**Hand-over after the visit to the drainage contractor**

They survey town sewers and need a tethered, wheeled pipe crawler with a pan-and-rotate colour camera and lamps. It must replace slow rod-and-camera work and survive daily use in sewage. We expect to sell 150 a year. It is a premium tool: reliability and quick repair come before price, though price will be compared.

**Where it works**
- Round pipes of 300 to 450 mm, mostly 300. There the lens should sit within 20 mm of the pipe's centre.
- Entry by manhole: at most 500 mm long, 210 wide and 250 high, and 12 kg, because one person lowers it. It should hang level.
- Under 10 m of water, IP68.

**What it does**
- Drives 200 m out at 15 m/min or more. The tether then drags with 55 N; count on a friction of 0.5 in a wet pipe.
- Steers back down when it rides up the wall.
- Scans each joint all round, any number of turns in either direction, looks back to at least 120 degrees from straight ahead, and focuses remotely.
- Can be found from the street with their 512 Hz locator.

**What it must connect to**
- Their reel: a fixed 40 V, at most 135 W continuous. The tether has a power pair (4.6 ohm over 200 m), a CAN pair and a video pair.
- The tether's six-pin plug, with an M22 x 1 sleeve, and its tow bridle, with a shackle of 10 mm pin and 16 mm jaw.

**What it must survive**
- 2.2 kN on the tow point when a stuck crawler is hauled out.
- 400 N on the lowering point.
- 400 N on the camera head, from any side, in a bad landing.

**Service**
- A crew must exchange the camera in the van without exposing the drives.
- Wheel seals wear, so they must be renewable without opening the body.

**Design reasoning**

**1. What the pipe and the tether ask**

The tether's 55 N at a wheel radius of 67.5 mm needs 3.7 N m, or 1.9 N m a side. Grip matters as much. If only the front axle pulls, its 62% of an 11.7 kg crawler's weight (71 N) must hold 55 N, which takes a friction of 0.77. With all four wheels it takes 0.48, under the 0.5 allowed. So every wheel is driven.

**2. One motor a side**

Steering comes from running the sides at different speeds, so there is no linkage to seal. A motor in line with each wheel is the obvious alternative. Two 78 mm gearmotors end to end need 156 mm, but the wheels leave 118 mm between them. Instead, one 30 W motor a side lies lengthwise. A 2:1 bevel pair and a row of seven module 1 gears drive both axles of that side.

- Ratio: 35 x 2 x 40/18 = 156.
- Speed: 8000/156 = 51 rpm, or 21.8 m/min on 135 mm tyres.
- Torque: 0.036 x 156 x 0.71 = about 4 N m a side, twice the need.
- Teeth: if one wheel takes the whole 6.9 N m peak, the tooth force is 345 N. At 6 mm face the 18-tooth pinion sees 345/(6 x 0.31) = 185 MPa, so the gears are case-hardened.

Each stub axle has two 6001 bearings, with centres 14 mm apart. With the whole weight on one wheel, at the edge of its flat tread, the outer one takes 115 x 32/14 = 263 N.

**3. Weight where it grips**

The chassis is one block of grade 2 titanium, with about 0.6 litre of metal left: 2.7 kg. The crawler then weighs 11.7 kg and grips at 55/115 = 0.48. In aluminium the block would weigh 1.6 kg and the crawler 11.7 - 2.7 + 1.6 = 10.6 kg. The tyres would then need 55/104 = 0.53, more than the pipe gives. In 316 stainless it would weigh 4.7 kg and the crawler 13.7 kg, 1.7 kg more than one person may lower. Titanium costs more than aluminium with ballast, but the deck already lays 10 mm of aluminium over the locating coil, twice the skin depth at 512 Hz, and an aluminium chassis would add another 10 mm and muffle it further. Grade 2 carries the boards' heat about as well as 316 does. Covers, deck, riser and hubs are 6061 aluminium.

**4. A fixed camera height**

In a 300 mm pipe the tyres touch 74 mm off centre, so the pipe's centre lies sqrt(150² - 74²) = 130.5 mm above the contact. The lens axis is at 145 mm, 14.5 mm high. A lift would centre the picture in 450 mm pipes too, where the lens sits 68 mm low. It would also add pivots, a drive and mass to a crawler that is already heavy. Most pipes are 300 mm, so the riser is fixed.

**5. A head that turns endlessly and takes a blow**

The fork rolls on a hollow shaft. A capsule slip ring behind it carries power and video; a wound cable would limit the turns. The pod tilts between two cheeks, 135 degrees each way to a stop.

- Roll: 0.3 N m at the gearhead x 35/17 = 0.6 N m. Even 10 mm off balance, fork and pod (about 0.95 kg) need 0.09 N m. The rest is for seal drag.
- Tilt: 0.35 N m, against 0.03 N m for a 0.32 kg pod 10 mm off balance.
- Both last gears slip on tolerance rings, at 0.65 and 0.6 N m. The gearheads then see about 0.32 and 0.28 N m, under their momentary 0.45.
- 400 N across the pod puts 400 x 92.75/17.75 = 2,090 N on the front roll journal: 11.6 MPa on 18 x 10 mm of bronze.
- 400 N sideways pries a cheek about its heel: 400 x 56/16/2 = 700 N on each M3 screw.

**6. Two dry spaces**

Hull and camera are sealed apart, each filled with nitrogen at about 1 bar and each with a pressure sensor. The camera is one cartridge in a 46 mm bore. With its plug off and three lock screws backed out it slides out ahead, and the hull stays shut. Axle seals sit in pairs at the mouth of each boss, so only the wheel comes off to renew them.

**7. Power and signals over 200 m**

At rated torque the crawler draws about 3.3 A, and 4.6 ohm leaves 25 V. The return core lifts the crawler's ground, so the CAN pair is isolated and the video leaves through a transformer. A supply board makes 12 V; gap pads take its heat, and that of the motor bridges, to the chassis. The controller is to limit each motor to 1.8 A for 3 s, then 1.0 A.

The tether harness runs from the tail socket through the lower hold and an 18 mm well to the boards. The camera lead leaves through a gland in the deck, the lamp leads through a plug behind it.

**8. Being hauled and being lowered**

The tow link's 12 mm eye takes the shackle, so the plug carries no pull. Two 12 mm bronze pivots and four M5 screws pass the load on: 2200/4 = 550 N a screw. An upward pull pries the fork about its upper edge: 2200 x 30 x 23.5/(23.5² + 6.5²)/2 = 1,300 N on each lower screw. The lowering eye stands on the lamp bar, above the estimated centre of mass. The 4 mm bar bends at 400 x 57/4/134 = 43 MPa. The eye stands ahead of the lamp foot's screws, so the front M4 pair takes about 440 N each.

**Making 150 a year**

- Chassis, side covers, deck, riser and fork are milled. Each side cover has all its bearing and pin seats bored in one setting, which fixes the gear centres.
- Belly cover, lamp foot and lamp bar are laser-cut plate, the first with a milled seal groove.
- Gears are hobbed, case-hardened and ground in the bore or on the journal. Axles, roll shaft and trunnions are 420 stainless, hardened and ground where seals run.
- Tyres are moulded in NBR onto their hubs. Their taper stays just clear of the wall in a 300 mm pipe.
- Bought: motors, bevel gears, bearings, seals, slip ring, camera, locating coil, bulbs and connectors.

**Putting it together**

1. Fit the cross shafts and bevel wheels, then slide the motors in from the nose.
2. Build axles, seals and idlers into the side covers; grease and close them.
3. Fit nose caps, tether socket, coil and dryer; close the belly.
4. Fit tow link and boards; close the deck.
5. Build pod, fork and neck as the camera cartridge. Turn the slip ring's tab to the roll shaft's slot before the capsule goes in.
6. Bolt on riser, lamps and wheels. Slide the camera in, lock it and plug it in. Fill with gas and test for leaks.

**Check against the brief**

| Target | Verdict |
|---|---|
| 500 x 210 x 250 mm | Met: 450 x 188 x 222 |
| 12 kg | Not shown yet: about 11.7 by the volumes (body 7.3, wheels 3.3, head 0.95, link 0.1). The crawler must still be weighed: it needs 55/0.5 = 110 N, or 11.2 kg, to grip, and the solid tail can be milled out if it tops 12 |
| Lens within 20 mm of centre, 300 mm pipe | Met looking ahead: 14.5 mm |
| 300 to 450 mm pipes | Met for fit: in 300 the lamps reach 97 mm from the centre, of 150; the view is low in 450 |
| 15 m/min at 200 m | To be tested; the estimate is 21.8 x 30/36 = 18 at the sagging voltage |
| 55 N drag | To be tested with a pull in a wet pipe: 11.7 kg needs a friction of 0.48, of the 0.5 allowed; grease shortens the reach. So does deep water: the hull block alone displaces 0.72 x 2.46 x 0.64 dm = 1.1 litre, which leaves at most 115 - 11 = 104 N and needs 55/104 = 0.53 or more, over the 0.5 allowed. That is a miss, which ballast up to 12 kg doesn't mend (55/107 = 0.51): the buyer must be asked for more mass or a shorter flooded reach |
| Steering | To be tested; the wheels scrub, and the full drag leaves almost no grip to turn with (0.02 of 0.5), so the turning force must be worked out |
| Endless scan, 120 degrees back, focus | Met: 135 degrees |
| 135 W continuous | To be tested: 3.3 x 40 = 132 at rated torque is a thin margin; peaks of 156 W for 3 s |
| Tether's cores, plug and shackle | Met: six pins, M22 x 1 sleeve, 10 mm pin in a 12 mm eye, 16 mm jaw over a 10 mm tongue |
| 2.2 kN, 400 N, 400 N | To be tested: the sums above don't cover every piece in the load paths; trunnions, stop pin and lamp bar screws must be worked out first |
| Hangs level | To be tested; if it tilts, the eye's hole in the bar must move |
| IP68, 10 m | To be tested, above all the belly cover, whose side screws are 70 mm apart |
| Daily use in sewage | Not shown: covers, riser and tail fork are bare aluminium against titanium, which speeds their corrosion; they need hard anodising, then a soak test |
| 512 Hz locating | Coil fitted; range through the titanium chassis and its aluminium covers, above all the 10 mm deck, to be tested before release; if it falls short, the coil must move out from under the deck |
| Camera exchange, wheel seals | Met; after new wheel seals the hull must be refilled with gas |
| Price | Not costed; the titanium chassis raises it |

Still open: the wheel drive has no slipping clutch and relies on current limits in firmware still to be written, which must be proved on a stalled wheel. The slip ring's tab must be confirmed with its supplier before the shaft is slotted.

design.py (build123d, millimetres) builds the pieces and their assembly, and ends with product, the parts list, where each made piece names the folder of its shop programs. Its other words: bodies: what moves as one, the first standing still; joins: how the copies of a body hold; joints: a tree, each at 0 in the pose drawn; stops: copies that meet at the end of a range; couples: gears, screws, belts and cables; rolls: how it runs on the floor; cables: drawn only; order: each copy with the way it comes from, and how far; show: about six seconds of the product at work; along: threaded on before the wire is fixed; yearly: how many are made in a year; spec: the ratings, loads, sizes and flows of such a product; drives: what moves each axis; tools: tool points with their payload. Part 1 of 4:

FILE: design.py
"""Tethered four-wheel sewer inspection crawler with a pan-and-rotate camera and two lamps.

The nose points to -y, +x is the crawler's left, and the front axle lies at y = 0.
"""
from functools import cache
from math import acos, atan2, cos, degrees, hypot, pi, radians, sin, sqrt, tan
from typing import NamedTuple

from build123d import *


# ---------------------------------------------------------------- shop standards
PITCH = {1.6: 0.35, 2: 0.4, 2.5: 0.45, 3: 0.5, 4: 0.7, 5: 0.8, 6: 1.0}
CLEAR = {1.6: 1.8, 2: 2.4, 2.5: 2.9, 3: 3.4, 4: 4.5, 5: 5.5, 6: 6.6}
CAP_HEAD = {1.6: 3, 2: 3.8, 2.5: 4.5, 3: 5.5, 4: 7, 5: 8.5}          # ISO 4762
BUTTON_HEAD = {2.5: 4.7, 3: 5.7, 4: 7.6, 6: 10.5}                    # ISO 7380
SUNK_HEAD = {3: 6.72, 4: 8.96}                                       # ISO 10642
KEY_SIZE = {1.6: 1.5, 2: 1.5, 2.5: 2, 3: 2.5, 4: 3, 5: 4, 6: 5}
GROOVE = {1: (1.5, 0.78), 1.5: (2, 1.15), 2: (2.5, 1.55)}            # seal cord: groove width and depth
LEAD, EDGE = 0.5, 0.3                                                # lead-in chamfer, broken edge
PLAY, TIGHT, K5, N7 = 0.04, 0.02, 0.01, 0.01                         # running fit, press fit, bearing journal, bearing seat
END_PLAY, SWELL = 0.1, 0.2                                           # along a shaft between two housings; room round acrylic, across
SB28, SNAP_GROOVE = (25.7, 29.2, 1.2), 1.3                           # snap ring for a bore: inside, outside, thickness; width of its groove
CLIP12, CLIP19 = (11.5, 15, 1, 3.3), (18, 22.2, 1.2, 3.9)            # circlips DIN 471: groove, outside, thickness, height of the lugs
B6001, B6901, B686, MR105 = (12, 28, 8), (12, 24, 6), (6, 13, 5), (5, 10, 3)
RACE = {B6001: 17, B6901: 15.8, B686: 8.2, MR105: 6.4}               # outside of the inner ring
SEAL_LEAD = (2, 1.6)                                                 # lead-in for a lip seal, DIN 3760: less in diameter, length
UP, DOWN, AHEAD, ASTERN, SIDES = (0, 0, 1), (0, 0, -1), (0, -1, 0), (0, 1, 0), (1, -1)

# ---------------------------------------------------------------- wheels
TYRE_D, TYRE_TIP_D, TYRE_W, TREAD_W = 135, 103, 35, 15
RIBS, RIB_H, RIB_TOP, RIB_FLANK = 28, 5, 5, 18
AXLE_Z, WHEELBASE, WHEEL_X, WHEEL_TURN = TYRE_D / 2, 180, 59, 40
HUB_D, HUB_TIP_D, HUB_W, HUB_RECESS_D, HUB_RECESS = 94, 74, 27, 72, 4.5
DISC_D, DISC_ROOM_D, DISC_T, DISC_SCREW_R = 66, 66.4, TYRE_W - HUB_W, 21
HUB_CUP_D, HUB_CUP = 38, 15                                          # the hub reaches over the cover's boss and shields the seals
AXLE_D, AXLE_LAND_D, WHEEL_SEAT_D, AXLE_X0, AXLE_X1 = 12, 20, 15, 30, 85.5
WHEEL_KEY, GEAR_KEY, BEVEL_KEY = (5, 10, 3), (4, 6, 2.5), (3, 6, 1.8)         # DIN 6885 B: width, length, depth in the shaft
WHEEL_KEY_X, GEAR_KEY_X, BEVEL_KEY_X = 80.8, 35, 24.2
WHEEL_KEY_CORNER = 1.6                                               # keeps the key seat clear of the seals' lead-in

# ---------------------------------------------------------------- chassis
BODY_X, NOSE_Y, TAIL_Y, BODY_Z0, BODY_Z1, NOSE_CHAMFER = 36, -33, 213, 38, 102, 2
STERN_Y, STERN_Z, MID_Y = 186, 118, WHEELBASE / 2
SEAT_X, SEAT_Z, SEAT_Y, SEAT_R = 26, 90, 39, 4.5
RECESS_R, RECESS_Z, RECESS_DEPTH, PAD_T = 22.5, 94.5, 4, 2
BAY_X, BAY_Y0, BAY_Y1, BAY_Z, POCKET_R = 23, 52, 176, 76, 6.5
ROOM_X0, ROOM_X1, ROOM_Y, ROOM_Z = 5.5, 28, 16, 70.5                 # bevel rooms
HOLD_X, HOLD_Y0, HOLD_Y1, HOLD_Z = 20, 113, 198, 66                  # sonde hold
WELL_D, WELL_Y, DUCT_Z, LEAD_HOLE_Y = 22, -10.5, 82, -16.5           # wire ways
CAP_D, CAP_T, CAP_L, CAP_SCREW_Z, CAP_WASHER = 29, 2.5, 8, 9, (4.3, 12, 1)
SONDE_X, DRYER_X, LUG_PITCH = 9.5, -10, 48
HOLD_MID, SONDE_LEAD = 144, (4, 173)
PORT_Z, TETHER_X, VALVE_X = 54, -8, 16                               # tether socket and fill valve in the tail
TETHER_WELL_D, TETHER_WELL_Y, TETHER_WELL_Z = 18, 182, 96            # from the hold up into the bay; the harness's plug passes it
BELLY_Y0, BELLY_Y1, BELLY_T = 49, 211, 4
BELLY_SCREWS = [(0, 54), (0, 206), *[(s * x, y) for s in SIDES for x, y in ((31, 65), (30, 135), (23.5, 206))]]
BELLY_SEAL = [(19, 59, 8), (30.5, 72, 8), (30.5, 110, 6), (22.5, 118, 6), (22.5, 200.5, 9)]
DECK_X, DECK_Y0, DECK_Y1, DECK_Z, DECK_HOLLOW = 34, 41, 185, 118, 6
DECK_SCREWS = [(s * 30, 47 + 44 * k) for s in SIDES for k in range(4)]
DECK_SEAL = [(BAY_X + 2.5, BAY_Y0 - 2.5, POCKET_R + 2.5), (BAY_X + 2.5, BAY_Y1 + 2.5, POCKET_R + 2.5)]
LAMP_SOCKET_Y, CAMERA_GLAND_Y = 167, 144
BLANK_X, BLANK_Y = 30, -29.5                                         # two screws blank the accessory threads beside the riser

# ---------------------------------------------------------------- drive train
MOTOR_D, MOTOR_L, MOTOR_X, MOTOR_Z, MOTOR_Y, MOTOR_SHAFT, MOTOR_SCREW_R = 26, 78, 15, 54, 61, (6, 5.5, 15), 10
MOUNT_L, MOUNT_BORE, MOUNT_RELIEF, PINION_SHOULDER_D = 6, 14, (18, 0.4), 14.5
MODULE, AXLE_TEETH, IDLER_TEETH, PINION_TEETH, BEVEL_TEETH, BEVEL_FACE = 1, 40, 34, 18, (15, 30), 5
GEAR_X, GEAR_W, GEAR_FLOOR, GEAR_AIR, GEAR_HUB_X = 29.75, 6, 29.5, 0.7, 38
INNER_IDLER_Z, IDLER_BUSH = 71.5, (10, 13, 5)
IDLER_HEAD, IDLER_SHANK = (12.5, 1), (8, 5.5)    # of an idler's pin: diameter, length
CROSS_D, CROSS_JOURNAL, CROSS_X0, CROSS_X1, CROSS_COLLAR_X, BEVEL_FRONT_X = 10, B686[0] - 0.01, 0.5, 41.5, 27.5, 21    # journals g6, so that the cover slides off
CROSS_STEP, CROSS_SHOULDER_D, CROSS_COLLAR_D = ROOM_X0 + END_PLAY, 8, 14
SET_COLLAR, SET_COLLAR_SCREW = (CROSS_D, 16, 8), 4
COVER_U, COVER_T, COVER_R, BAND_T, BOSS_D, BOSS_X = 120, 5, 4, 10, 36, 71.5
COVER_BAND = [(12, 44.5, 10), (24, 48, 10), (109.5, 48, 19), (109.5, 87, 19)]
BEARING_X, AXLE_SEAL, AXLE_RIB_D = (38, 52), (AXLE_LAND_D, 28, 5), 24
SEAL_X = (61, 66)    # back to back with grease between: the inner seal holds the gas in, the outer one the water out
COVER_SCREWS = [(s * u, z) for s in SIDES for u in (36, 115) for z in (42.3, 97.5)]
COVER_DOWELS = [(s * 75, 97.5) for s in SIDES]
COVER_SEAL = [(14, 41.2, 10), (26, 47.3, 10), (66, 47.3, 10), (78, 43.3, 10), (114.2, 43.3, 24), (114.2, 92.8, 24)]

# ---------------------------------------------------------------- boards
BOARD_X, BOARD_T, BOARD_LIFT, BOARD_STACK = 21, 1.6, 4, 12
DRIVE_BOARD_Y, DRIVE_BOARD_HOLES = (65, 118), [(2, 69), (16.5, 114), (-16.5, 114)]
CONTROL_BOARD_Y = (DRIVE_BOARD_Y[0], 123)
SUPPLY_BOARD_Y, SUPPLY_BOARD_HOLES = (120, 168), [(4, 164), (16.5, 124), (-16.5, 124)]
HEAD_BOARD_D, HEAD_BOARD_FLAT, HEAD_BOARD_HOLE_X, HEAD_BOARD_LIFT = 38, 15, 15.5, 60
FORK_BOARD_D, FORK_BOARD_T, FORK_BOARD_HOLES = 31.6, 0.8, [(s * 8.6, -8.8) for s in SIDES]
FORK_BOARD_NOTCHES = [(-5.5, 5.5, -20, -6.5), (-0.7, 3.5, 8, 20)]    # the leads come through them from the fork: from and to in x, then in y
HEAT_PAD, HEAT_PADS = (18, 22), [(8, 149), (-9.5, 91), (9.5, 91)]    # under the converter and under each bridge
# Where each lead's socket lies: (x, y) on its board.
PLUGS = {"tether": (TETHER_X, 161.2), "motor feed out": (-7, 140), "control feed out": (10.5, 131.6),
         "motor feed in": (-7, 113), "motor leads": (12.4, 69.2), "motor signals in": (-11.2, 68.6),
         "control feed in": (4.6, 118.8), "lamps": (-7.8, 118.8), "sonde": (-16.5, 104), "motor signals out": (-11.2, 68.6), "head": (13, 68.6),
         "head feed": (0, 9.5), "slip ring": (4.6, -7.5), "roll": (-8.5, -7.5), "roll index": (9, -1.8),
         "rotor tilt": (-8.3, 3.1), "rotor pod": (9, 3.1), "tilt": (-4.5, -4.1), "pod": (4.1, -4.1), "tilt index": (-3.4, 10.4)}
TETHER_PEG = (3, 162.9)    # the hole for the peg of the tether harness's header: diameter, y
LED_BOARD_D, LED_BOARD_BORE, LED_BOARD_T, LEDS = 36.6, 22.4, 1.0, 12

# ---------------------------------------------------------------- tail
SWIVEL_Y, SWIVEL_Z, KNUCKLE, TAIL_X = 243, 88, 30, 28
TONGUE_T, TONGUE_Y, TOW_EYE_D, TOW_EYE_Y = 10, 25, 12, 42    # the knuckle's eye takes the shackle of the tether's tow bridle
PIVOT_D, PIVOT_X0, KNUCKLE_PLAY = 12, 3, 0.2
PIVOT_FLANGE_D, PIVOT_FLANGE_T, PIVOT_SCREW_R = 28, 2, 10.5
TAIL_SCREWS = [(s * 8, SWIVEL_Z + t * 8.5) for s in SIDES for t in SIDES]

# ---------------------------------------------------------------- riser and neck
CAMERA_Z, RISER_Y1, RISER_Z, RISER_R, RISER_FOOT_Z = 145, 15, 180, 24, 106
RISER_SCREWS = [(s * 20.5, y) for s in SIDES for y in (21, 32)]
PLATE_Y0, PLATE_Y1, PLATE_D, CAN_D, LOCK_Y = -11, -7, 39, 46, 9    # CAN_D: the riser's bore, through which the whole camera slides out ahead
HEAD_LOCK, HEAD_LOCK_Y, HEAD_LOCK_DEPTH = (5, 12), -27, 2.5    # the set screw that holds the camera in the riser
COLLAR_D, NECK_L, NECK_SCREW_R, NECK_SCREW_ANGLES, NECK_DOWEL_ANGLES = 50, 38, 15.5, (40, 140, 240, 300), (210, 330)
NECK_NOSE_D, NECK_SHOULDER, NECK_SEAL_D, NECK_RING_AT, TUBE_THREAD, TUBE_THREAD_L = 28, 11.5, 42, 8, (41, 1), 5
ROLL_BUSH_D, ROLL_BUSH_TIGHT, ROLL_JOURNALS = 24, 0.04, ((15, 11.5, 21), (18, 29, 39))    # pressed s6; rear and front journal: diameter, from, to
ROLL_PLAY = PLAY + ROLL_BUSH_TIGHT    # off the journals, since the bush's bores close as it is pressed in
ROLL_SEAL, THRUST_WASHER, ROLL_BORE, ROLL_FLARE = (18, ROLL_BUSH_D, 4), (18.25, 32, 1.5), 8, (20, 8)
FINE_MODULE, SMALL_TEETH, ROLL_TEETH, TILT_IDLER_TEETH, TILT_TEETH = 0.5, 17, 35, 60, 36
ROLL_GEAR_AT, ROLL_TEETH_AT, SMALL_W, ROLL_CENTRES = 2.5, 3.5, 3.5, FINE_MODULE * (SMALL_TEETH + ROLL_TEETH) / 2
SMALL_JOURNAL, PINION_BUSH, SERVO_SHAFT = (5, 3), (5, 7, 3), (3, 2.5, 12)
ROLL_CLUTCH, TILT_CLUTCH = (12, 13, 7), (8, 9, 3.2)    # tolerance rings, on which the last gears slip at a knock: shaft, bore, width
ROLL_MOTOR_D, ROLL_MOTOR_L, ROLL_MOTOR_BOSS, ROLL_MOTOR_SCREW_R = 13, 58, 4, 4.5
TILT_MOTOR_D, TILT_MOTOR_L, TILT_MOTOR_BOSS, TILT_MOTOR_SCREW_R = 17, 48, 7, 5.5
INDEX, INDEX_HOLE, ROLL_INDEX_R, ROLL_INDEX_AT, TILT_INDEX_Z = (4, 12), 4.3, 15.7, 33, 10.75    # Hall switches
ROLL_MAGNET, ROLL_MAGNET_R, TILT_MAGNET, TILT_MAGNET_AT, TILT_INDEX_WALL = (6, 3), 18.5, (5, 3), -26, 1.5
SLIP_D, SLIP_L, SLIP_EAR, ROTOR_D, ROTOR_END = 12.5, 20, 9, 5, 3
ROTOR_TAB, ROTOR_TAB_END = (2, 5, 3), 2.3    # the slip ring's drive tab: width, reach from the axis, length; its front, ahead of the neck's back
TAB_SLOT = (ROTOR_TAB[0] + 0.3, 2.5)         # for that tab, in the roll shaft's rear end: width, depth
TUBE_Y1, NECK_CAP_D, NECK_THREAD = 37, 45, (43, 1)
NECK_CAP_Y, CAP_BORE, CAP_END_T, CAP_SPANNER_R = 84, 39.6, 4, 14
CAMERA_SOCKET, CAMERA_SOCKET_L, CAMERA_NUT, CAMERA_PLUG_D, CAMERA_LEAD_D = (12, 1), 18, (15, 3), 15, 5    # M12 x 1 to IEC 61076-2-101; its nut: across, height

# ---------------------------------------------------------------- camera head
ROLL_POSE, TILT_POSE, TILT_RANGE = 33, 35, 135
ROLL_HUB_D, ROLL_HUB_L, FLANGE_D, FLANGE_T = 64, 14, 48, 4
HUB_SCREW, FLANGE_DOWEL, FLANGE_DOWEL_R, FLANGE_DOWEL_SEAT = (19.5, 20.5), (2.5, 12), 21.5, 5    # the screws stand outside the neck's collar
FORK_Y0, FORK_Y1, FORK_X, FORK_Z, FORK_CHAMFER = -64, -89, 25.5, 24, 3
BOARD_SEAT, FORK_POCKET, PILOT = (32, 3.7), (13, 28, 20), (29, 1.2)    # diameter, depth; width, height, depth; the flange's pilot: bore, height
TILT_Y, HEAD_R, CHEEK_T, CHEEK_R, CHEEK_TIP_R, CHEEK_BEND = -120, 43, 14.5, 20, 32, -15
IDLER_BACK = FINE_MODULE * (TILT_TEETH + TILT_IDLER_TEETH) / 2
SERVO_BACK = IDLER_BACK + FINE_MODULE * (SMALL_TEETH + TILT_IDLER_TEETH) / 2
CHEEK_HEEL, CHEEK_HEEL_R = -42, 36.5
CHEEK_SCREW_Y, CHEEK_SCREW_Z, CHEEK_DOWEL_Y, CHEEK_DOWEL_Z = -80, 19, -68, 16
LID_D, LID_T, GEAR_POCKET_D, GEAR_POCKET_AT, POST_D = 42, 2.8, 36, 6.9, 8
TILT_GEAR_AT, TILT_BUSH, TILT_IDLER_BUSH, TILT_WEB, STOP_R = 7.1, (10, 24, 7), (POST_D, 10, 4.5), 2, 15
TILT_SEAL, TILT_SEAL_AT, TILT_SEAL_LEAD, BUSH_RING_AT = (14, 18.9, 2.2), 0.8, (1.2, 1.1), 1    # groove to ISO 7425-2; lead-in: less in diameter, length
CHANNEL_D, CHANNEL_AT, CHEEK_WIRE_D, CHEEK_WIRE_AT = 6, (5.4, 7.8), 5.5, (6, 7.4)    # wire ways that a plug passes, ahead of and beside the tilt motor's axis
CHEEK_SEAL = [(10.4, -12.9, 5), (10.4, 12.9, 5)]    # a 26 x 1 O-ring lies round the motor and the wire ways
HEAD_VALVE_Y, HEAD_VALVE_SCREW, HEAD_VALVE_SEAT = -77, 7.5, (24, 9, 3)
POD_R, POD_X, POD_FACE, POD_SPLIT, POD_SCREW_R = 30.5, 25, 21.5, 8, 25
GROMMET, INDEX_GROMMET, CHEEK_GROMMET_BORE = (4.2, 5.5, 13), (2, 5.5, 4), 4.2    # bore, diameter, length
POD_BORE, POD_FLOOR, TRUNNION_D, TRUNNION_IN, TRUNNION_BORE = 39, -14, 10, 10.5, GROMMET[1]
DRIVE_PIN, KEY_PIN, DRIVE_PIN_X, DRIVE_PIN_SEAT, DRIVE_SLOT, TRUNNION_RING_AT = (4, 24), (4, 18), 16, 6, 4, -3.5
LIGHT_D, LIGHT_T, LED_FLOOR, HOOD_D, WINDOW_D, WINDOW_RING, WINDOW_AT = 39, 4, 15, 25.5, 18.3, 16, 18
HOOD_BODY_D, HOOD_FLANGE_T, HOOD_RING_AT, LIGHT_RING_AT, HOOD_CLIP = 23, 1, 18.2, 18.3, CLIP19
WINDOW_T, WINDOW_THREAD, WINDOW_SLOT, HOOD_BORE = 2, (19, 0.5), (1.5, 0.5), 14.6
CAMERA_BOARD, CAMERA_SCREW, CAMERA_LIFT, FOCUS_TRAVEL = 26, 10.5, 5, 1

# ---------------------------------------------------------------- lamps
FOOT_X, FOOT_Y0, FOOT_Y1, FOOT_T, FOOT_SCREWS = 32, 46, 134, 6, [(s * x, y) for s in SIDES for x, y in ((27, 126), (15, 106))]
POST_T, POST_Y0, POST_Y1, POST_Z, BAR_T, POST_SCREW_Y = 7, 49, 99, 183, 4, ((66, 90), (81, 93))
LAMP_X, LAMP_Y, LAMP_FLAT, LAMP_SCREW_Y = FOOT_X - POST_T / 2, -9, 12, (46.5, 55)
BAR_Y0, FOOT_NOTCH = 42, (47, 42)
EYE_Y, EYE_RING, EYE_COLLAR, EYE_SHANK = 68, (16, 28), (14, 4), (6, 13)    # the lowering eye stands over the centre of mass
LAMP_Z = POST_Z + BAR_T + LAMP_FLAT
BEZEL_D, BEZEL_L, BEZEL_OPEN, BEZEL_LIP, LAMP_THREAD = 45, 17, 34, 2, (42, 1)
BEZEL_GROOVE = (44, -5, 1.1)    # diameter, place, width
GLASS_D, GLASS_T, BARREL_D, BARREL_L, BARREL_CONE = 40.6, 3, 27, 72, (22, 50)
BULB_D, BULB_AT, HOLDER_D, HOLDER_AT = 35, (5.5, 8, 34), 17, (34, 42)    # MR11 bulb in a GU4 holder
HOLDER_PITCH, LAMP_RING, PRY_NOTCH = 12, (37.5, 1.5), (6, 15.9, 5)    # notch behind the bulb's rim: diameter, radius of its centre, depth
LAMP_LEAD_D = 2.6


# ================================================================ helpers
def place(at, way, x_dir=None):
    return Plane(origin=at, x_dir=x_dir, z_dir=way).location


def polar(r, angles):
    return [(r * cos(radians(a)), r * sin(radians(a))) for a in angles]


def mirrored(half):
    """A closed path that is symmetric about its second axis, from the corners on one side."""
    return [*half, *[(-u, v, r) for u, v, r in reversed(half)]]


def section(*points):
    """The half section of a round piece, from corners (diameter, z) or (diameter, z, fillet)."""
    return rounded([(d / 2, z, sum(r)) for d, z, *r in points], Plane.XZ)


def ring_section(bore, d, z0, z1, c=EDGE):
    """The half section of a plain ring with its edges broken."""
    inside = [(bore + 2 * c, z1), (bore, z1 - c), (bore, z0 + c), (bore + 2 * c, z0)] if bore else [(0, z1), (0, z0)]
    return section((d - 2 * c, z0), (d, z0 + c), (d, z1 - c), (d - 2 * c, z1), *inside)


def groove_section(d0, d1, z0, width):
    return section((d0, z0), (d1, z0), (d1, z0 + width), (d0, z0 + width))


def shaft_groove(bore, z0, cord=1.5):
    """The groove for an O-ring that seals in a bore."""
    return groove_section(bore - 2 * GROOVE[cord][1], bore + 1, z0, GROOVE[cord][0])


def rounded(corners, plane=Plane.XY):
    """A face through corners (u, v, radius)."""
    with BuildSketch(plane) as sketch:
        Polygon(*[c[:2] for c in corners], align=None)
        for u, v, r in corners:
            if r:
                fillet(sketch.vertices().sort_by_distance((u, v, 0))[0], r)
    return sketch.sketch


def cord_groove(corners, plane, cord=2):
    """The groove for a seal cord along a closed path."""
    path, half = rounded(corners).face().outer_wire(), GROOVE[cord][0] / 2
    inner, outer = sorted((path.offset_2d(k * half) for k in SIDES), key=lambda w: w.length)
    return plane * Face(outer, [inner])


def face_groove(ring, plane):
    """The groove for an O-ring (bore, cord) in a flat face."""
    middle, half = sum(ring) / 2, GROOVE[ring[1]][0] / 2
    with BuildSketch(plane) as sketch:
        Circle(middle + half)
        Circle(middle - half, mode=Mode.SUBTRACT)
    return sketch.sketch


def d_shape(d, across, play=0.0):
    """A round with one flat, which faces +x."""
    with BuildSketch() as sketch:
        Circle((d + play) / 2)
        with Locations((across - d / 2 + play / 2, 0)):
            Rectangle(d, d, align=(Align.MIN, Align.CENTER), mode=Mode.SUBTRACT)
    return sketch.sketch


def key_slot(key, d, z, run_out=0, corner=0):
    """The outline of a key seat on the +x side of a shaft, at its floor. Its round ends or corners lie beyond the square key, which so bears over its whole length."""
    with BuildSketch(Plane((d / 2 - key[2], 0, z + run_out / 2), x_dir=UP, z_dir=(1, 0, 0))) as sketch:
        if corner:
            RectangleRounded(key[1] + abs(run_out) + 2 * corner, key[0], corner)
        else:
            SlotCenterToCenter(key[1] + abs(run_out), key[0])
    return sketch.sketch


def keyway_reach(key, d):
    return d / 2 - key[2] + key[0] + 0.2


def keyway(key, d):
    with BuildSketch() as sketch:
        Rectangle(keyway_reach(key, d), key[0], align=(Align.MIN, Align.CENTER))
    return sketch.sketch


def backlash(module):
    return 0.08 * module


def flank(module, teeth):
    """(radius, half angle of the tooth) from root to tip of a 20 degree involute."""
    pitch, involute = module * teeth / 2, lambda a: tan(a) - a
    base, root, tip = pitch * cos(radians(20)), pitch - 1.25 * module, pitch + module
    half = (pi * module / 2 - backlash(module)) / (2 * pitch) + involute(radians(20))
    return [(r, half - involute(acos(min(base / r, 1)))) for r in (root + (tip - root) * k / 5 for k in range(6))]


def gear(module, teeth, z=0):
    """The outline of a spur gear with a tooth on +x."""
    steps = flank(module, teeth)
    with BuildSketch(Plane.XY.offset(z)) as sketch:
        with BuildLine():
            for a in (2 * pi * k / teeth for k in range(teeth)):
                rise, fall = ([(r * cos(a + s * h), r * sin(a + s * h)) for r, h in steps] for s in (-1, 1))
                after = a + 2 * pi / teeth - steps[0][1]
                Spline(*rise)
                Line(rise[-1], fall[-1])
                Spline(*fall[::-1])
                Line(fall[0], (steps[0][0] * cos(after), steps[0][0] * sin(after)))
        make_face()
    return sketch.sketch


def meshed(centre, teeth, angle, other, other_teeth):
    """The angle at which the second gear's teeth fall into the first's gaps."""
    line = degrees(atan2(other[1] - centre[1], other[0] - centre[0]))
    return (line + 180 + ((line - angle) * teeth / 360 + 0.5) * 360 / other_teeth) % (360 / other_teeth)


class Holes(NamedTuple):
    """Like holes. kind: drill, tap, ream, or bore (flat floor). sink: diameter of a countersink or lead-in. bore: counterbore."""
    what: str
    at: list
    way: tuple
    d: float
    depth: float
    kind: str = "drill"
    through: bool = False
    sink: float = 0
    bore: tuple = ()
    pitch: float = 0

    @property
    def core(self):
        return round(self.d - self.pitch + 0.01, 1) if self.kind == "tap" else self.d - 0.2 if self.kind == "ream" else self.d

    @property
    def drilled(self):
        return self.depth + (0 if self.through else {"tap": 1.6 * self.pitch, "ream": 0.6}.get(self.kind, 0))

    def profile(self):
        mouth = [(self.bore[0], 0), (self.bore[0], -self.bore[1]), (self.d, -self.bore[1])] if self.bore else \
            [(self.sink, 0), (self.d, (self.d - self.sink) / 2)] if self.sink else [(self.d, 0)]
        if self.through or self.kind == "bore":
            return section((0, 0), *mouth, (self.d, -self.depth), (0, -self.depth))
        pilot = [(self.core, -self.depth), (self.core, -self.drilled)] if self.drilled > self.depth else []
        return section((0, 0), *mouth, (self.d, -self.depth), *pilot, (0, -self.drilled - 0.3 * self.core))

    def seats(self, frame=Location(), lift=0.0):
        """Where the screws in these holes bear."""
        drop = self.bore[1] if self.bore else 0.1 if self.sink > self.d + 2 else 0
        return [frame * place(p, -Vector(self.way)) * Pos(0, 0, lift - drop) for p in self.at]


def tapped(what, at, way, m, depth, pitch=0, through=False):
    return Holes(f"{what} M{m}", at, way, m, depth, "tap", through, pitch=pitch or PITCH[m])


def sunk(what, at, way, m, depth):
    return Holes(what, at, way, CLEAR[m], depth, through=True, sink=SUNK_HEAD[m] + 0.2)


def counterbored(what, at, way, m, depth, head_depth):
    return Holes(what, at, way, CLEAR[m], depth, through=True, bore=(round(CAP_HEAD[m] + 0.5, 1), head_depth))


def seat(what, at, way, d, depth, through=False):
    return Holes(what, at, way, d, depth, "bore" if d >= 10 else "ream", through, sink=d + 2 * (LEAD if d >= 16 else EDGE))


def drill(*groups):
    """Cuts the holes from the piece that is being built."""
    for holes in groups:
        tool = Solid.revolve(holes.profile().face(), 360, Axis.Z)
        add([tool.moved(place(p, -Vector(holes.way))) for p in holes.at], mode=Mode.SUBTRACT)


def on(points, z):
    return [(x, y, z) for x, y in points]


# ================================================================ where things lie
def side(s):
    """The frame of one flank: origin on the floor amidships, y up, z outward."""
    return place((0, MID_Y, 0), (s, 0, 0), (0, s, 0))


def on_side(s, points, x):
    return [(s * x, MID_Y + s * u, z) for u, z in points]


def idler_centres():
    inner = (sqrt((MODULE * (PINION_TEETH + IDLER_TEETH) / 2) ** 2 - (INNER_IDLER_Z - MOTOR_Z) ** 2), INNER_IDLER_Z)
    a, b, du, dz = MODULE * IDLER_TEETH, MODULE * (IDLER_TEETH + AXLE_TEETH) / 2, MID_Y - inner[0], AXLE_Z - inner[1]
    turn = atan2(dz, du) + acos((a * a + du * du + dz * dz - b * b) / (2 * a * hypot(du, dz)))
    return inner, (inner[0] + a * cos(turn), inner[1] + a * sin(turn))


def train(end):
    """(centre, teeth, angle) of the gears from the cross shaft to the axle at one end of a flank."""
    gears = [((0, MOTOR_Z), PINION_TEETH, 0)]
    for (u, z), teeth in zip((*idler_centres(), (MID_Y, AXLE_Z)), (IDLER_TEETH, IDLER_TEETH, AXLE_TEETH)):
        gears.append(((end * u, z), teeth, meshed(*gears[-1], (end * u, z), teeth)))
    centre, teeth, angle = gears.pop()
    return [*gears, (centre, teeth, angle + round((WHEEL_TURN - angle) * teeth / 360) * 360 / teeth)]


def gear_frame(s, end, k):
    (u, z), _, angle = train(end)[k]
    return side(s) * Pos(u, z) * Rot(0, 0, angle)


AXLES = [gear_frame(s, end * s, 3) for s in SIDES for end in (-1, 1)]          # left front, left rear, right front, right rear
IDLERS = [gear_frame(s, end * s, k) for s in SIDES for end, k in ((-1, 2), (-1, 1), (1, 1), (1, 2))]    # from nose to tail
CROSS = [gear_frame(s, 1, 0) for s in SIDES]
WHEELS = [axle * Pos(0, 0, WHEEL_X) for axle in AXLES]
COVERS = [side(s) * Pos(0, 0, BODY_X) for s in SIDES]
MOTORS = [place((s * MOTOR_X, MOTOR_Y, MOTOR_Z), ASTERN, DOWN) for s in SIDES]
BEVEL_PINIONS = [place((s * MOTOR_X, MID_Y, MOTOR_Z), AHEAD, (-s, 0, 0)) for s in SIDES]
MOTOR_SHAFTS = [place((s * MOTOR_X, MOTOR_Y, MOTOR_Z), ASTERN, (-s, 0, 0)) for s in SIDES]
NOSE_CAPS = [place((s * MOTOR_X, NOSE_Y, MOTOR_Z), AHEAD) for s in SIDES]
NECK = place((0, PLATE_Y0, CAMERA_Z), AHEAD, (1, 0, 0))
ROLL = NECK * Rot(0, 0, ROLL_POSE)
ROLL_SERVO = NECK * Pos(0, ROLL_CENTRES, PLATE_Y0 - PLATE_Y1)
ROLL_PINION = ROLL_SERVO * Rot(0, 0, meshed((0, 0), ROLL_TEETH, ROLL_POSE, (0, ROLL_CENTRES), SMALL_TEETH))
HEAD = Pos(0, 0, CAMERA_Z) * Rot(0, -ROLL_POSE, 0)
CHEEKS = [HEAD * place((s * FORK_X, TILT_Y, 0), (s, 0, 0), AHEAD) for s in (-1, 1)]    # gear side, wire side
POD = HEAD * Pos(0, TILT_Y, 0) * Rot(90 - TILT_POSE, 0, 0)
TRUNNION, WIRE_TRUNNION = (cheek * Rot(0, 0, s * TILT_POSE) for cheek, s in zip(CHEEKS, SIDES))
TILT_IDLER_TURN = meshed((0, 0), TILT_TEETH, TILT_POSE, (-IDLER_BACK, 0), TILT_IDLER_TEETH)
TILT_IDLER = CHEEKS[0] * Pos(-IDLER_BACK, 0, TILT_GEAR_AT) * Rot(0, 0, TILT_IDLER_TURN)
TILT_SERVO = CHEEKS[0] * Pos(-SERVO_BACK, 0, -TILT_WEB)
TILT_PINION = TILT_SERVO * Rot(0, 0, meshed((-IDLER_BACK, 0), TILT_IDLER_TEETH, TILT_IDLER_TURN, (-SERVO_BACK, 0), SMALL_TEETH))
LAMPS = [place((s * LAMP_X, LAMP_Y, LAMP_Z), AHEAD, (1, 0, 0)) for s in SIDES]
SWIVEL = Pos(0, SWIVEL_Y, SWIVEL_Z)
PIVOTS = [SWIVEL * place((0, 0, 0), (s, 0, 0), AHEAD) for s in SIDES]
POST_X = FOOT_X - POST_T / 2
WELL_RING, FLANGE_RING, LID_RING, POD_RING = (25, 1.5), (35, 1.5), (37.5, 1), (41, 1)
NECK_RING, TUBE_RING, BUSH_RING = (39.5, 1.5), (41, 1.5), (22.5, 1)
POST_RING, TRUNNION_RING, WINDOW_SEAL, LIGHT_RING, HOOD_RING = (4, 1), (8.5, 1), (15, 1), (38.5, 1.5), (21.5, 1)

# ================================================================ body
MOUNT_SCREW_AT = [(s * MOTOR_X, MOTOR_Y + MOUNT_L / 2, BODY_Z0) for s in SIDES]    # under the belly cover, so that the boards stay in when a motor is changed
LUGS = [(x, HOLD_MID + t * LUG_PITCH / 2) for x in (SONDE_X, DRYER_X) for t in SIDES]
CAP_SCREWS = tapped("nose cap screws", [(0, NOSE_Y, MOTOR_Z + t * CAP_SCREW_Z) for t in SIDES], ASTERN, 4, 6.1)
MOUNT_SCREWS = sunk("motor mount screws", MOUNT_SCREW_AT, UP, 3, MOTOR_Z - MOTOR_D / 2 - BODY_Z0 + 1)
BLANK_SCREWS = tapped("accessory threads", [(s * BLANK_X, BLANK_Y, BODY_Z1) for s in SIDES], DOWN, 3, 7)
CHASSIS_HOLES = [
    Holes("bevel pinion passages", [(s * MOTOR_X, NOSE_Y, MOTOR_Z) for s in SIDES], ASTERN, 18, MID_Y - 11 - NOSE_Y),
    Holes("nose cap seats", [(s * MOTOR_X, NOSE_Y, MOTOR_Z) for s in SIDES], ASTERN, CAP_D + 0.1, CAP_T, "bore"),
    seat("motor bores", [(s * MOTOR_X, NOSE_Y + CAP_T, MOTOR_Z) for s in SIDES], ASTERN, MOTOR_D + 0.1, MOTOR_Y + MOUNT_L - NOSE_Y - CAP_T),
    Holes("pinion bearing seats", [(s * MOTOR_X, MOTOR_Y + MOUNT_L, MOTOR_Z) for s in SIDES], ASTERN, B6901[1] + TIGHT, B6901[2], "bore"),
    CAP_SCREWS,
    Holes("wire duct", [(0, NOSE_Y + RECESS_DEPTH, DUCT_Z)], ASTERN, 11, BAY_Y0 + 1 - NOSE_Y - RECESS_DEPTH),
    tapped("duct plug", [(0, NOSE_Y + RECESS_DEPTH, DUCT_Z)], ASTERN, 12, 9, pitch=1, through=True),
    Holes("wire well", [(0, WELL_Y, SEAT_Z)], DOWN, WELL_D, SEAT_Z - BAY_Z, "bore"),
    Holes("motor lead hole", [(0, LEAD_HOLE_Y, BAY_Z)], DOWN, 10, BAY_Z - MOTOR_Z - 3),
    tapped("riser screws", on(RISER_SCREWS, SEAT_Z), DOWN, 5, 10.5),
    tapped("deck screws", on(DECK_SCREWS, BODY_Z1), DOWN, 3, 7),
    BLANK_SCREWS,
    tapped("board spacers", on(DRIVE_BOARD_HOLES + SUPPLY_BOARD_HOLES, BAY_Z), DOWN, 3, 6),
    MOUNT_SCREWS,
    tapped("belly cover screws", on(BELLY_SCREWS, BODY_Z0), UP, 3, 5),
    tapped("sonde and dryer lugs", on(LUGS, HOLD_Z), UP, 3, 5),
    Holes("sonde lead hole", [(*SONDE_LEAD, HOLD_Z)], UP, 6, BAY_Z - HOLD_Z, through=True),
    tapped("tail fork screws", [(x, TAIL_Y, z) for x, z in TAIL_SCREWS], AHEAD, 5, 12),
    Holes("tether well", [(TETHER_X, TETHER_WELL_Y, HOLD_Z)], UP, TETHER_WELL_D, TETHER_WELL_Z - HOLD_Z, "bore"),
    tapped("tether socket", [(TETHER_X, TAIL_Y, PORT_Z)], AHEAD, 16, TAIL_Y - HOLD_Y1 + 1, pitch=1, through=True),
    Holes("gas way", [(VALVE_X, TAIL_Y, PORT_Z)], AHEAD, 7, TAIL_Y - HOLD_Y1 + POCKET_R, through=True),
    tapped("fill valve", [(VALVE_X, TAIL_Y, PORT_Z)], AHEAD, 8, 9, pitch=1),
    *[holes for s in SIDES for holes in (
        tapped("side cover screws", on_side(s, COVER_SCREWS, BODY_X), (-s, 0, 0), 3, 6),
        seat("side cover dowels", on_side(s, COVER_DOWELS, BODY_X), (-s, 0, 0), 4 - TIGHT, 6),
        Holes("cross shaft passage", on_side(s, [(0, MOTOR_Z)], GEAR_FLOOR), (-s, 0, 0), 17, GEAR_FLOOR - ROOM_X1, through=True),
        Holes("cross shaft relief", on_side(s, [(0, MOTOR_Z)], ROOM_X0), (-s, 0, 0), 10, ROOM_X0, through=True),
        seat("cross shaft bearing seat", on_side(s, [(0, MOTOR_Z)], ROOM_X0), (-s, 0, 0), B686[1] - N7, B686[2]))],
]


def gear_room(s):
    """The room for one flank's gears, at its floor."""
    with BuildSketch(Plane(side(s)).offset(GEAR_FLOOR)) as sketch:
        for centre, teeth, _ in train(1) + train(-1)[1:]:
            with Locations(centre):
                Circle(MODULE * (teeth / 2 + 1) + GEAR_AIR)
    return sketch.sketch


def nose_recess(air=0.0):
    with BuildSketch(Plane.XZ) as sketch:
        with Locations((0, RECESS_Z)):
            Circle(RECESS_R - air)
        with Locations((0, SEAT_Z - air)):
            Rectangle(4 * RECESS_R, 4 * RECESS_R, align=(Align.CENTER, Align.MIN), mode=Mode.SUBTRACT)
    return sketch.sketch


def oblong(x0, x1, y0, y1, r, z):
    return rounded([(x0, y0, r), (x1, y0, r), (x1, y1, r), (x0, y1, r)], Plane.XY.offset(z))


def bevel_room(s):
    return oblong(*sorted((s * ROOM_X0, s * ROOM_X1)), MID_Y - ROOM_Y, MID_Y + ROOM_Y, POCKET_R, BODY_Z0)


@cache
def make_chassis():
    with BuildPart() as part:
        extrude(oblong(-BODY_X, BODY_X, NOSE_Y, TAIL_Y, 0, BODY_Z0), BODY_Z1 - BODY_Z0)
        chamfer(part.edges().filter_by(Axis.Z).group_by(Axis.Y)[0], NOSE_CHAMFER)
        extrude(oblong(-BODY_X, BODY_X, STERN_Y, TAIL_Y, 0, BODY_Z1), STERN_Z - BODY_Z1)
        chamfer(part.faces().sort_by(Axis.Z)[-1].edges(), NOSE_CHAMFER)
        extrude(oblong(-SEAT_X, SEAT_X, NOSE_Y - 10, SEAT_Y, SEAT_R, SEAT_Z), BODY_Z1 - SEAT_Z, mode=Mode.SUBTRACT)
        extrude(nose_recess().moved(Pos(0, NOSE_Y, 0)), RECESS_DEPTH, dir=ASTERN, mode=Mode.SUBTRACT)
        extrude(oblong(-BAY_X, BAY_X, BAY_Y0, BAY_Y1, POCKET_R, BAY_Z), BODY_Z1 - BAY_Z, mode=Mode.SUBTRACT)
        extrude(oblong(-HOLD_X, HOLD_X, HOLD_Y0, HOLD_Y1, POCKET_R, BODY_Z0), HOLD_Z - BODY_Z0, mode=Mode.SUBTRACT)
        for s in SIDES:
            extrude(bevel_room(s), ROOM_Z - BODY_Z0, dir=UP, mode=Mode.SUBTRACT)
            extrude(gear_room(s), BODY_X - GEAR_FLOOR, dir=(s, 0, 0), mode=Mode.SUBTRACT)
        drill(*CHASSIS_HOLES)
    return part.part


def make_nose_pad():
    with BuildPart() as part:
        extrude(nose_recess(0.3), PAD_T, dir=AHEAD)
    return part.part


NOSE_CAP_HOLES = [tapped("puller thread", [(0, 0, 0)], DOWN, 4, 4)]


def make_nose_cap():
    with BuildPart() as part:
        revolve(section((0, 0), (CAP_D - 2 * LEAD, 0), (CAP_D, -LEAD), (CAP_D, -CAP_T), (MOTOR_D, -CAP_T), (MOTOR_D, LEAD - CAP_L),
                        (MOTOR_D - 2 * LEAD, -CAP_L), (0, -CAP_L)), Axis.Z)
        revolve(shaft_groove(MOTOR_D + 0.1, -CAP_L + 1.5), Axis.Z, mode=Mode.SUBTRACT)
        drill(*NOSE_CAP_HOLES)
    return part.part


SIDE_SCREWS = sunk("cover screws", on(COVER_SCREWS, COVER_T), DOWN, 3, COVER_T)
AXLE_CENTRES = [(end * MID_Y, AXLE_Z) for end in SIDES]
SNAP_AT = BEARING_X[1] - BODY_X    # a snap ring here takes the wheel's inward thrust
SIDE_COVER_HOLES = [
    SIDE_SCREWS,
    Holes("dowel holes", on(COVER_DOWELS, 0), UP, 4.03, COVER_T, "ream", True, sink=4.6),
    Holes("axle passages", on(AXLE_CENTRES, BOSS_X - BODY_X), DOWN, AXLE_RIB_D, BOSS_X - BEARING_X[1] - B6001[2] + 1, "bore", True),
    seat("axle seal seats", on(AXLE_CENTRES, BOSS_X - BODY_X), DOWN, AXLE_SEAL[1], BOSS_X - SEAL_X[0]),
    seat("axle bearing seats", on(AXLE_CENTRES, 0), UP, B6001[1] - N7, BEARING_X[1] + B6001[2] - BODY_X),
    Holes("cross shaft relief", [(0, MOTOR_Z, 0)], UP, 10, CROSS_X1 + 1 - BODY_X, "bore"),
    seat("cross shaft bearing seat", [(0, MOTOR_Z, 0)], UP, B686[1] - N7, CROSS_X1 - BODY_X),
    seat("idler pin seats", [(end * u, z, 0) for end in SIDES for u, z in idler_centres()], UP, IDLER_SHANK[0] - TIGHT, IDLER_SHANK[1] + 0.5),
]


@cache
def make_side_cover():
    """Carries both axles and all four idlers of a flank, so that their centres are bored in one setting."""
    with BuildPart() as part:
        extrude(oblong(-COVER_U, COVER_U, BODY_Z0, BODY_Z1, COVER_R, 0), COVER_T)
        extrude(rounded(mirrored(COVER_BAND), Plane.XY.offset(COVER_T)), BAND_T - COVER_T, dir=UP)
        with Locations(*on(AXLE_CENTRES, 0)):
            Cylinder(BOSS_D / 2, BOSS_X - BODY_X, align=(Align.CENTER, Align.CENTER, Align.MIN))
        extrude(cord_groove(mirrored(COVER_SEAL), Plane.XY), GROOVE[2][1], dir=UP, mode=Mode.SUBTRACT)
        drill(*SIDE_COVER_HOLES)
        with Locations(*on(AXLE_CENTRES, SNAP_AT)):
            Cylinder(SB28[1] / 2, SNAP_GROOVE, align=(Align.CENTER, Align.CENTER, Align.MAX), mode=Mode.SUBTRACT)
        chamfer(part.edges().group_by(Axis.Z)[-1].group_by(SortBy.RADIUS)[-1], LEAD)
    return part.part


BELLY_COVER_HOLES = [sunk("cover screws", on(BELLY_SCREWS, -BELLY_T), UP, 3, BELLY_T)]


def make_belly_cover():
    with BuildPart() as part:
        extrude(oblong(-BODY_X, BODY_X, BELLY_Y0, BELLY_Y1, COVER_R, -BELLY_T), BELLY_T)
        extrude(cord_groove(mirrored(BELLY_SEAL), Plane.XY), GROOVE[2][1], dir=DOWN, mode=Mode.SUBTRACT)
        drill(*BELLY_COVER_HOLES)
    return part.part

DECK_T = DECK_Z - BODY_Z1
DECK_HOLES = [
    counterbored("deck screws", on(DECK_SCREWS, DECK_T), DOWN, 3, DECK_T, DECK_T - 10),
    tapped("lamp foot screws", on(FOOT_SCREWS, DECK_T), DOWN, 4, 6.5),
    tapped("lamp socket and camera gland", [(0, y, DECK_T) for y in (LAMP_SOCKET_Y, CAMERA_GLAND_Y)], DOWN, 12, DECK_T - DECK_HOLLOW, pitch=1, through=True),
]


def make_deck():
    with BuildPart() as part:
        extrude(oblong(-DECK_X, DECK_X, DECK_Y0, DECK_Y1, COVER_R, 0), DECK_T)
        chamfer(part.edges().group_by(Axis.Z)[-1], LEAD)
        extrude(oblong(-BAY_X, BAY_X, BAY_Y0, BAY_Y1, POCKET_R, 0), DECK_HOLLOW, mode=Mode.SUBTRACT)
        extrude(cord_groove(mirrored(DECK_SEAL), Plane.XY), GROOVE[2][1], dir=UP, mode=Mode.SUBTRACT)
        drill(*DECK_HOLES)
    return part.part


# ================================================================ drive train
MOTOR_SCREWS = counterbored("gearhead screws", on(polar(MOTOR_SCREW_R, range(45, 360, 90)), MOUNT_L), DOWN, 2, MOUNT_L, MOUNT_L - 3)
MOUNT_D = MOTOR_D + 0.1 - PLAY
MOTOR_MOUNT_HOLES = [MOTOR_SCREWS, tapped("mount screw", [(MOUNT_D / 2, 0, MOUNT_L / 2)], (-1, 0, 0), 3, (MOUNT_D - MOUNT_BORE) / 2 + 0.5, through=True)]


def make_motor_mount():
    with BuildPart() as part:
        revolve(ring_section(MOUNT_BORE, MOUNT_D, 0, MOUNT_L), Axis.Z)
        revolve(groove_section(0, MOUNT_RELIEF[0], MOUNT_L, -MOUNT_RELIEF[1]), Axis.Z, mode=Mode.SUBTRACT)    # only the bearing's outer ring touches
        drill(*MOTOR_MOUNT_HOLES)
    return part.part


def make_cross_shaft():
    gear_end, x0, x1, shoulder = GEAR_X + GEAR_W, CROSS_X0 + 0.1, CROSS_X1, CROSS_STEP + LEAD
    with BuildPart() as part:
        revolve(section((0, x0), (B686[0] - 2 * EDGE, x0), (CROSS_JOURNAL, x0 + EDGE), (CROSS_JOURNAL, CROSS_STEP), (CROSS_SHOULDER_D, CROSS_STEP), (CROSS_SHOULDER_D, shoulder),
                        (CROSS_D, shoulder + 1), (CROSS_D, CROSS_COLLAR_X, 0.6), (CROSS_COLLAR_D, CROSS_COLLAR_X), (CROSS_COLLAR_D, gear_end),
                        (CROSS_SHOULDER_D, gear_end, 0.6), (CROSS_SHOULDER_D, x1 - B686[2]),
                        (CROSS_JOURNAL, x1 - B686[2]), (CROSS_JOURNAL, x1 - EDGE), (B686[0] - 2 * EDGE, x1), (0, x1)), Axis.Z)
        extrude(gear(MODULE, PINION_TEETH, GEAR_X), GEAR_W)
        extrude(key_slot(BEVEL_KEY, CROSS_D, BEVEL_KEY_X), CROSS_D, mode=Mode.SUBTRACT)
    return part.part


def gear_bore(d, z0, z1, c=EDGE):
    """The half section of a bore with a lead-in at both ends."""
    return section((0, z0), (d + 2 * c, z0), (d, z0 + c), (d, z1 - c), (d + 2 * c, z1), (0, z1))


@cache
def make_idler():
    with BuildPart() as part:
        extrude(gear(MODULE, IDLER_TEETH), GEAR_W)
        revolve(gear_bore(IDLER_BUSH[1], 0, GEAR_W), Axis.Z, mode=Mode.SUBTRACT)
    return part.part


IDLER_JOURNAL_D, IDLER_JOURNAL_L = IDLER_BUSH[0] - PLAY, IDLER_BUSH[2] + 2 * END_PLAY    # a sintered bush's bore is H7 once it is pressed in


def make_idler_pin():
    """z = 0 is the cover's face. The head lies inside the idler and keeps it on the cover by its bush, which stands proud as the thrust face."""
    (head, thick), (shank, length), d, neck = IDLER_HEAD, IDLER_SHANK, IDLER_JOURNAL_D, -IDLER_JOURNAL_L
    with BuildPart() as part:
        revolve(section((0, neck - thick), (head, neck - thick), (head, neck), (d, neck), (d, -EDGE), (d - 2 * EDGE, 0), (shank, 0),
                        (shank, length - LEAD), (shank - 2 * LEAD, length), (0, length)), Axis.Z)
    return part.part


CLIP_X = GEAR_KEY_X - GEAR_KEY[1] / 2    # the face of the axle gear that its circlip holds
AXLE_JOURNAL, AXLE_CLIP, AXLE_SHOULDER_D = AXLE_D + K5, CLIP12, RACE[B6001] - 0.2


@cache
def make_axle_gear():
    hub, recess, bore, boss = GEAR_HUB_X - GEAR_X, CLIP_X - GEAR_X, AXLE_JOURNAL + TIGHT, 21
    with BuildPart() as part:
        extrude(gear(MODULE, AXLE_TEETH), GEAR_W)
        revolve(section((0, 0), (boss + 2, 0), (boss + 2, GEAR_W), (boss, GEAR_W, 0.6), (boss, hub - LEAD), (AXLE_SHOULDER_D, hub - LEAD), (AXLE_SHOULDER_D, hub), (0, hub)), Axis.Z)
        revolve(section((0, 0), (boss, 0), (boss, recess, 0.6), (bore, recess), (bore, hub - EDGE), (bore + 2 * EDGE, hub), (0, hub)), Axis.Z, mode=Mode.SUBTRACT)
        extrude(keyway(GEAR_KEY, AXLE_D), hub, mode=Mode.SUBTRACT)
    return part.part


AXLE_HOLES = [tapped("wheel screw", [(0, 0, AXLE_X1)], DOWN, 6, 9)]
AXLE_STEP, WHEEL_STEP = BEARING_X[1] + B6001[2], WHEEL_X + HUB_CUP
LAND_X = (AXLE_STEP + LEAD + EDGE, WHEEL_STEP - SEAL_LEAD[1])
AXLE_KEYS = [(GEAR_KEY, AXLE_D, GEAR_KEY_X, -2), (WHEEL_KEY, WHEEL_SEAT_D, WHEEL_KEY_X, 2, WHEEL_KEY_CORNER)]    # both seats run out through the axle's ends


def make_axle():
    """The seals go on last, from outside, and are renewed with only the wheel off. Their land runs on past the mouth of the cover's boss."""
    tip, wheel_seat = AXLE_D - 0.1, WHEEL_SEAT_D - PLAY
    with BuildPart() as part:
        revolve(section((0, AXLE_X0), (tip - 2 * EDGE, AXLE_X0), (tip, AXLE_X0 + EDGE), (tip, CLIP_X), (AXLE_JOURNAL, CLIP_X + EDGE), (AXLE_JOURNAL, AXLE_STEP),
                        (AXLE_SHOULDER_D, AXLE_STEP), (AXLE_SHOULDER_D, AXLE_STEP + LEAD), (AXLE_LAND_D - 2 * EDGE, AXLE_STEP + LEAD), (AXLE_LAND_D, LAND_X[0]),
                        (AXLE_LAND_D, LAND_X[1]), (AXLE_LAND_D - SEAL_LEAD[0], WHEEL_STEP), (wheel_seat, WHEEL_STEP),
                        (wheel_seat, AXLE_X1 - LEAD), (wheel_seat - 2 * LEAD, AXLE_X1), (0, AXLE_X1)), Axis.Z)
        revolve(groove_section(AXLE_CLIP[0], AXLE_D + 1, CLIP_X - 1.1, 1.1), Axis.Z, mode=Mode.SUBTRACT)
        for key in AXLE_KEYS:
            extrude(key_slot(*key), key[0][0], mode=Mode.SUBTRACT)
        drill(*AXLE_HOLES)
    return part.part


def make_bearing_spacer():
    with BuildPart() as part:
        revolve(ring_section(AXLE_D + 0.1, 16, 0, BEARING_X[1] - BEARING_X[0] - B6001[2], 0.2), Axis.Z)
    return part.part


# ================================================================ wheels
DISC_SCREW_AT = polar(DISC_SCREW_R, (0, 120, 240))
HUB_HOLES = [tapped("disc screws", on(DISC_SCREW_AT, HUB_W), DOWN, 4, 10),
             Holes("lightening holes", on(polar(DISC_SCREW_R, (60, 180, 300)), HUB_W), DOWN, 20, HUB_W - HUB_CUP - 3, "bore")]
HUB_RIM = [(HUB_D, 0), (HUB_D, TREAD_W - 1), (HUB_TIP_D, HUB_W)]


def make_hub():
    with BuildPart() as part:
        revolve(section(*HUB_RIM, (WHEEL_SEAT_D, HUB_W), (WHEEL_SEAT_D, HUB_CUP + EDGE), (WHEEL_SEAT_D + 2 * EDGE, HUB_CUP), (HUB_CUP_D, HUB_CUP), (HUB_CUP_D, HUB_RECESS),
                        (HUB_RECESS_D - 2 * HUB_RECESS, HUB_RECESS), (HUB_RECESS_D, 0)), Axis.Z)
        extrude(keyway(WHEEL_KEY, WHEEL_SEAT_D), HUB_W, mode=Mode.SUBTRACT)
        drill(*HUB_HOLES)
    return part.part


def tyre_section(less):
    return section(*HUB_RIM, (DISC_ROOM_D, HUB_W), (DISC_ROOM_D, TYRE_W), (TYRE_TIP_D - less, TYRE_W), (TYRE_D - less, TREAD_W), (TYRE_D - less, 0))


@cache
def make_tyre():
    """Cross ribs run over a cylindrical band and on down the taper that fits the pipe wall."""
    def rib_section(r, z):
        top, foot = RIB_TOP * r / TYRE_D, RIB_TOP * r / TYRE_D + (RIB_H + 1) * tan(radians(RIB_FLANK))
        return rounded([(r - RIB_H - 1, -foot, 0), (r, -top, 0), (r, top, 0), (r - RIB_H - 1, foot, 0)], Plane.XY.offset(z))

    with BuildPart() as rib:
        loft([rib_section(TYRE_D / 2, 0), rib_section(TYRE_D / 2, TREAD_W), rib_section(TYRE_TIP_D / 2, TYRE_W)], ruled=True)
    with BuildPart() as part:
        revolve(tyre_section(2 * RIB_H), Axis.Z)
        with PolarLocations(0, RIBS, start_angle=180 / RIBS):
            add(rib.part)
    return part.part


DISC_SCREWS = sunk("disc screws", on(DISC_SCREW_AT, DISC_T), DOWN, 4, DISC_T)
WHEEL_SCREW_SEAT, LOCK_WASHER = (11.5, 4.5), (6.4, 10, 0.7)


def make_hub_disc():
    d, depth = WHEEL_SCREW_SEAT
    with BuildPart() as part:
        revolve(section((CLEAR[6], 0), (DISC_D - 2 * LEAD, 0), (DISC_D, LEAD), (DISC_D, DISC_T - LEAD), (DISC_D - 2 * LEAD, DISC_T),
                        (d, DISC_T), (d, DISC_T - depth), (CLEAR[6], DISC_T - depth)), Axis.Z)
        drill(DISC_SCREWS)
    return part.part


# ================================================================ tail swivel
TAIL_WEB = SWIVEL_Y - KNUCKLE / 2 - TAIL_Y
TAIL_FORK_SCREWS = counterbored("fork screws", [(x, -KNUCKLE / 2, z - SWIVEL_Z) for x, z in TAIL_SCREWS], AHEAD, 5, TAIL_WEB, 5.5)
TAIL_FORK_HOLES = [
    TAIL_FORK_SCREWS,
    Holes("pivot seats", [(TAIL_X, 0, 0)], (-1, 0, 0), PIVOT_D, 2 * TAIL_X, "ream", True, sink=PIVOT_D + 2 * EDGE),
    *[tapped("pivot screws", [(s * TAIL_X, 0, t * PIVOT_SCREW_R) for t in SIDES], (-s, 0, 0), 3, 7) for s in SIDES],
]


def make_tail_fork():
    front, half = TAIL_Y - SWIVEL_Y, KNUCKLE / 2
    with BuildPart() as part:
        with BuildSketch(Plane.YZ):
            Circle(half)
            Rectangle(-front, KNUCKLE, align=(Align.MAX, Align.CENTER))
        extrude(amount=TAIL_X, both=True)
        with Locations((0, -half, 0)):
            Box(KNUCKLE + KNUCKLE_PLAY, 2 * KNUCKLE, KNUCKLE, align=(Align.CENTER, Align.MIN, Align.CENTER), mode=Mode.SUBTRACT)
        drill(*TAIL_FORK_HOLES)
    return part.part


TOW_EYE = [Holes("tow eye", [(0, TOW_EYE_Y, t * TONGUE_T / 2)], (0, 0, -t), TOW_EYE_D, TONGUE_T, through=True, sink=TOW_EYE_D + 2) for t in SIDES]
KNUCKLE_HOLES = [Holes("pivot bore", [(KNUCKLE / 2, 0, 0)], (-1, 0, 0), PIVOT_D, KNUCKLE, "ream", True, sink=PIVOT_D + 2 * LEAD), *TOW_EYE]


def knuckle_outline():
    half, top, tip, face = KNUCKLE / 2, KNUCKLE / 2 - 0.05, TOW_EYE_Y + KNUCKLE / 2, TONGUE_T / 2
    return rounded([(-top, -half, 0), (half, -half, 0), (TONGUE_Y, -face, POCKET_R), (tip, -face, 0),
                    (tip, face, 0), (TONGUE_Y, face, POCKET_R), (half, top, 0), (-top, top, top)], Plane.YZ)


def make_knuckle():
    """The tow link: all the tether's pull comes through its eye, and the plug's lead hangs slack beside the bridle.

    Its square lower corner stops it level against the fork's web, and its top face stops it upright.
    """
    with BuildPart() as part:
        extrude(knuckle_outline(), KNUCKLE / 2, both=True)
        fillet(part.edges().filter_by(Axis.Z).group_by(Axis.Y)[-1], TOW_EYE_D)
        drill(*KNUCKLE_HOLES)
    return part.part


PIVOT_X1 = TAIL_X + PIVOT_FLANGE_T
PIVOT_SCREWS = Holes("pivot screws", [(0, t * PIVOT_SCREW_R, PIVOT_X1) for t in SIDES], DOWN, CLEAR[3], PIVOT_FLANGE_T, through=True)


def make_pivot_pin():
    run, flange = PIVOT_D - PLAY, PIVOT_FLANGE_D
    with BuildPart() as part:
        revolve(section((0, PIVOT_X0), (run - 2 * LEAD, PIVOT_X0), (run, PIVOT_X0 + LEAD), (run, TAIL_X), (flange, TAIL_X), (flange, PIVOT_X1 - LEAD),
                        (flange - 2 * LEAD, PIVOT_X1), (0, PIVOT_X1)), Axis.Z)
        drill(PIVOT_SCREWS)
    return part.part


# ================================================================ riser and neck
PLATE_T, RISER_X = PLATE_Y1 - PLATE_Y0, SEAT_X - 0.05
RISER_FOOT_SCREWS = Holes("foot screws", on(RISER_SCREWS, RISER_FOOT_Z), DOWN, CLEAR[5], RISER_FOOT_Z - SEAT_Z, through=True)
LOCK_SCREWS = [tapped("lock screw", [(s * RISER_X, LOCK_Y, CAMERA_Z)], (-s, 0, 0), 3, RISER_X - CAN_D / 2 + 0.5, through=True) for s in SIDES]
HEAD_LOCK_SCREW = tapped("lock screw of the camera", [(0, HEAD_LOCK_Y, RISER_Z)], DOWN, HEAD_LOCK[0], RISER_Z - CAMERA_Z - CAN_D / 2 + 0.5, through=True)
RISER_HOLES = [seat("camera seat", [(0, NOSE_Y, CAMERA_Z)], ASTERN, CAN_D, RISER_Y1 - NOSE_Y, through=True), RISER_FOOT_SCREWS, *LOCK_SCREWS, HEAD_LOCK_SCREW]
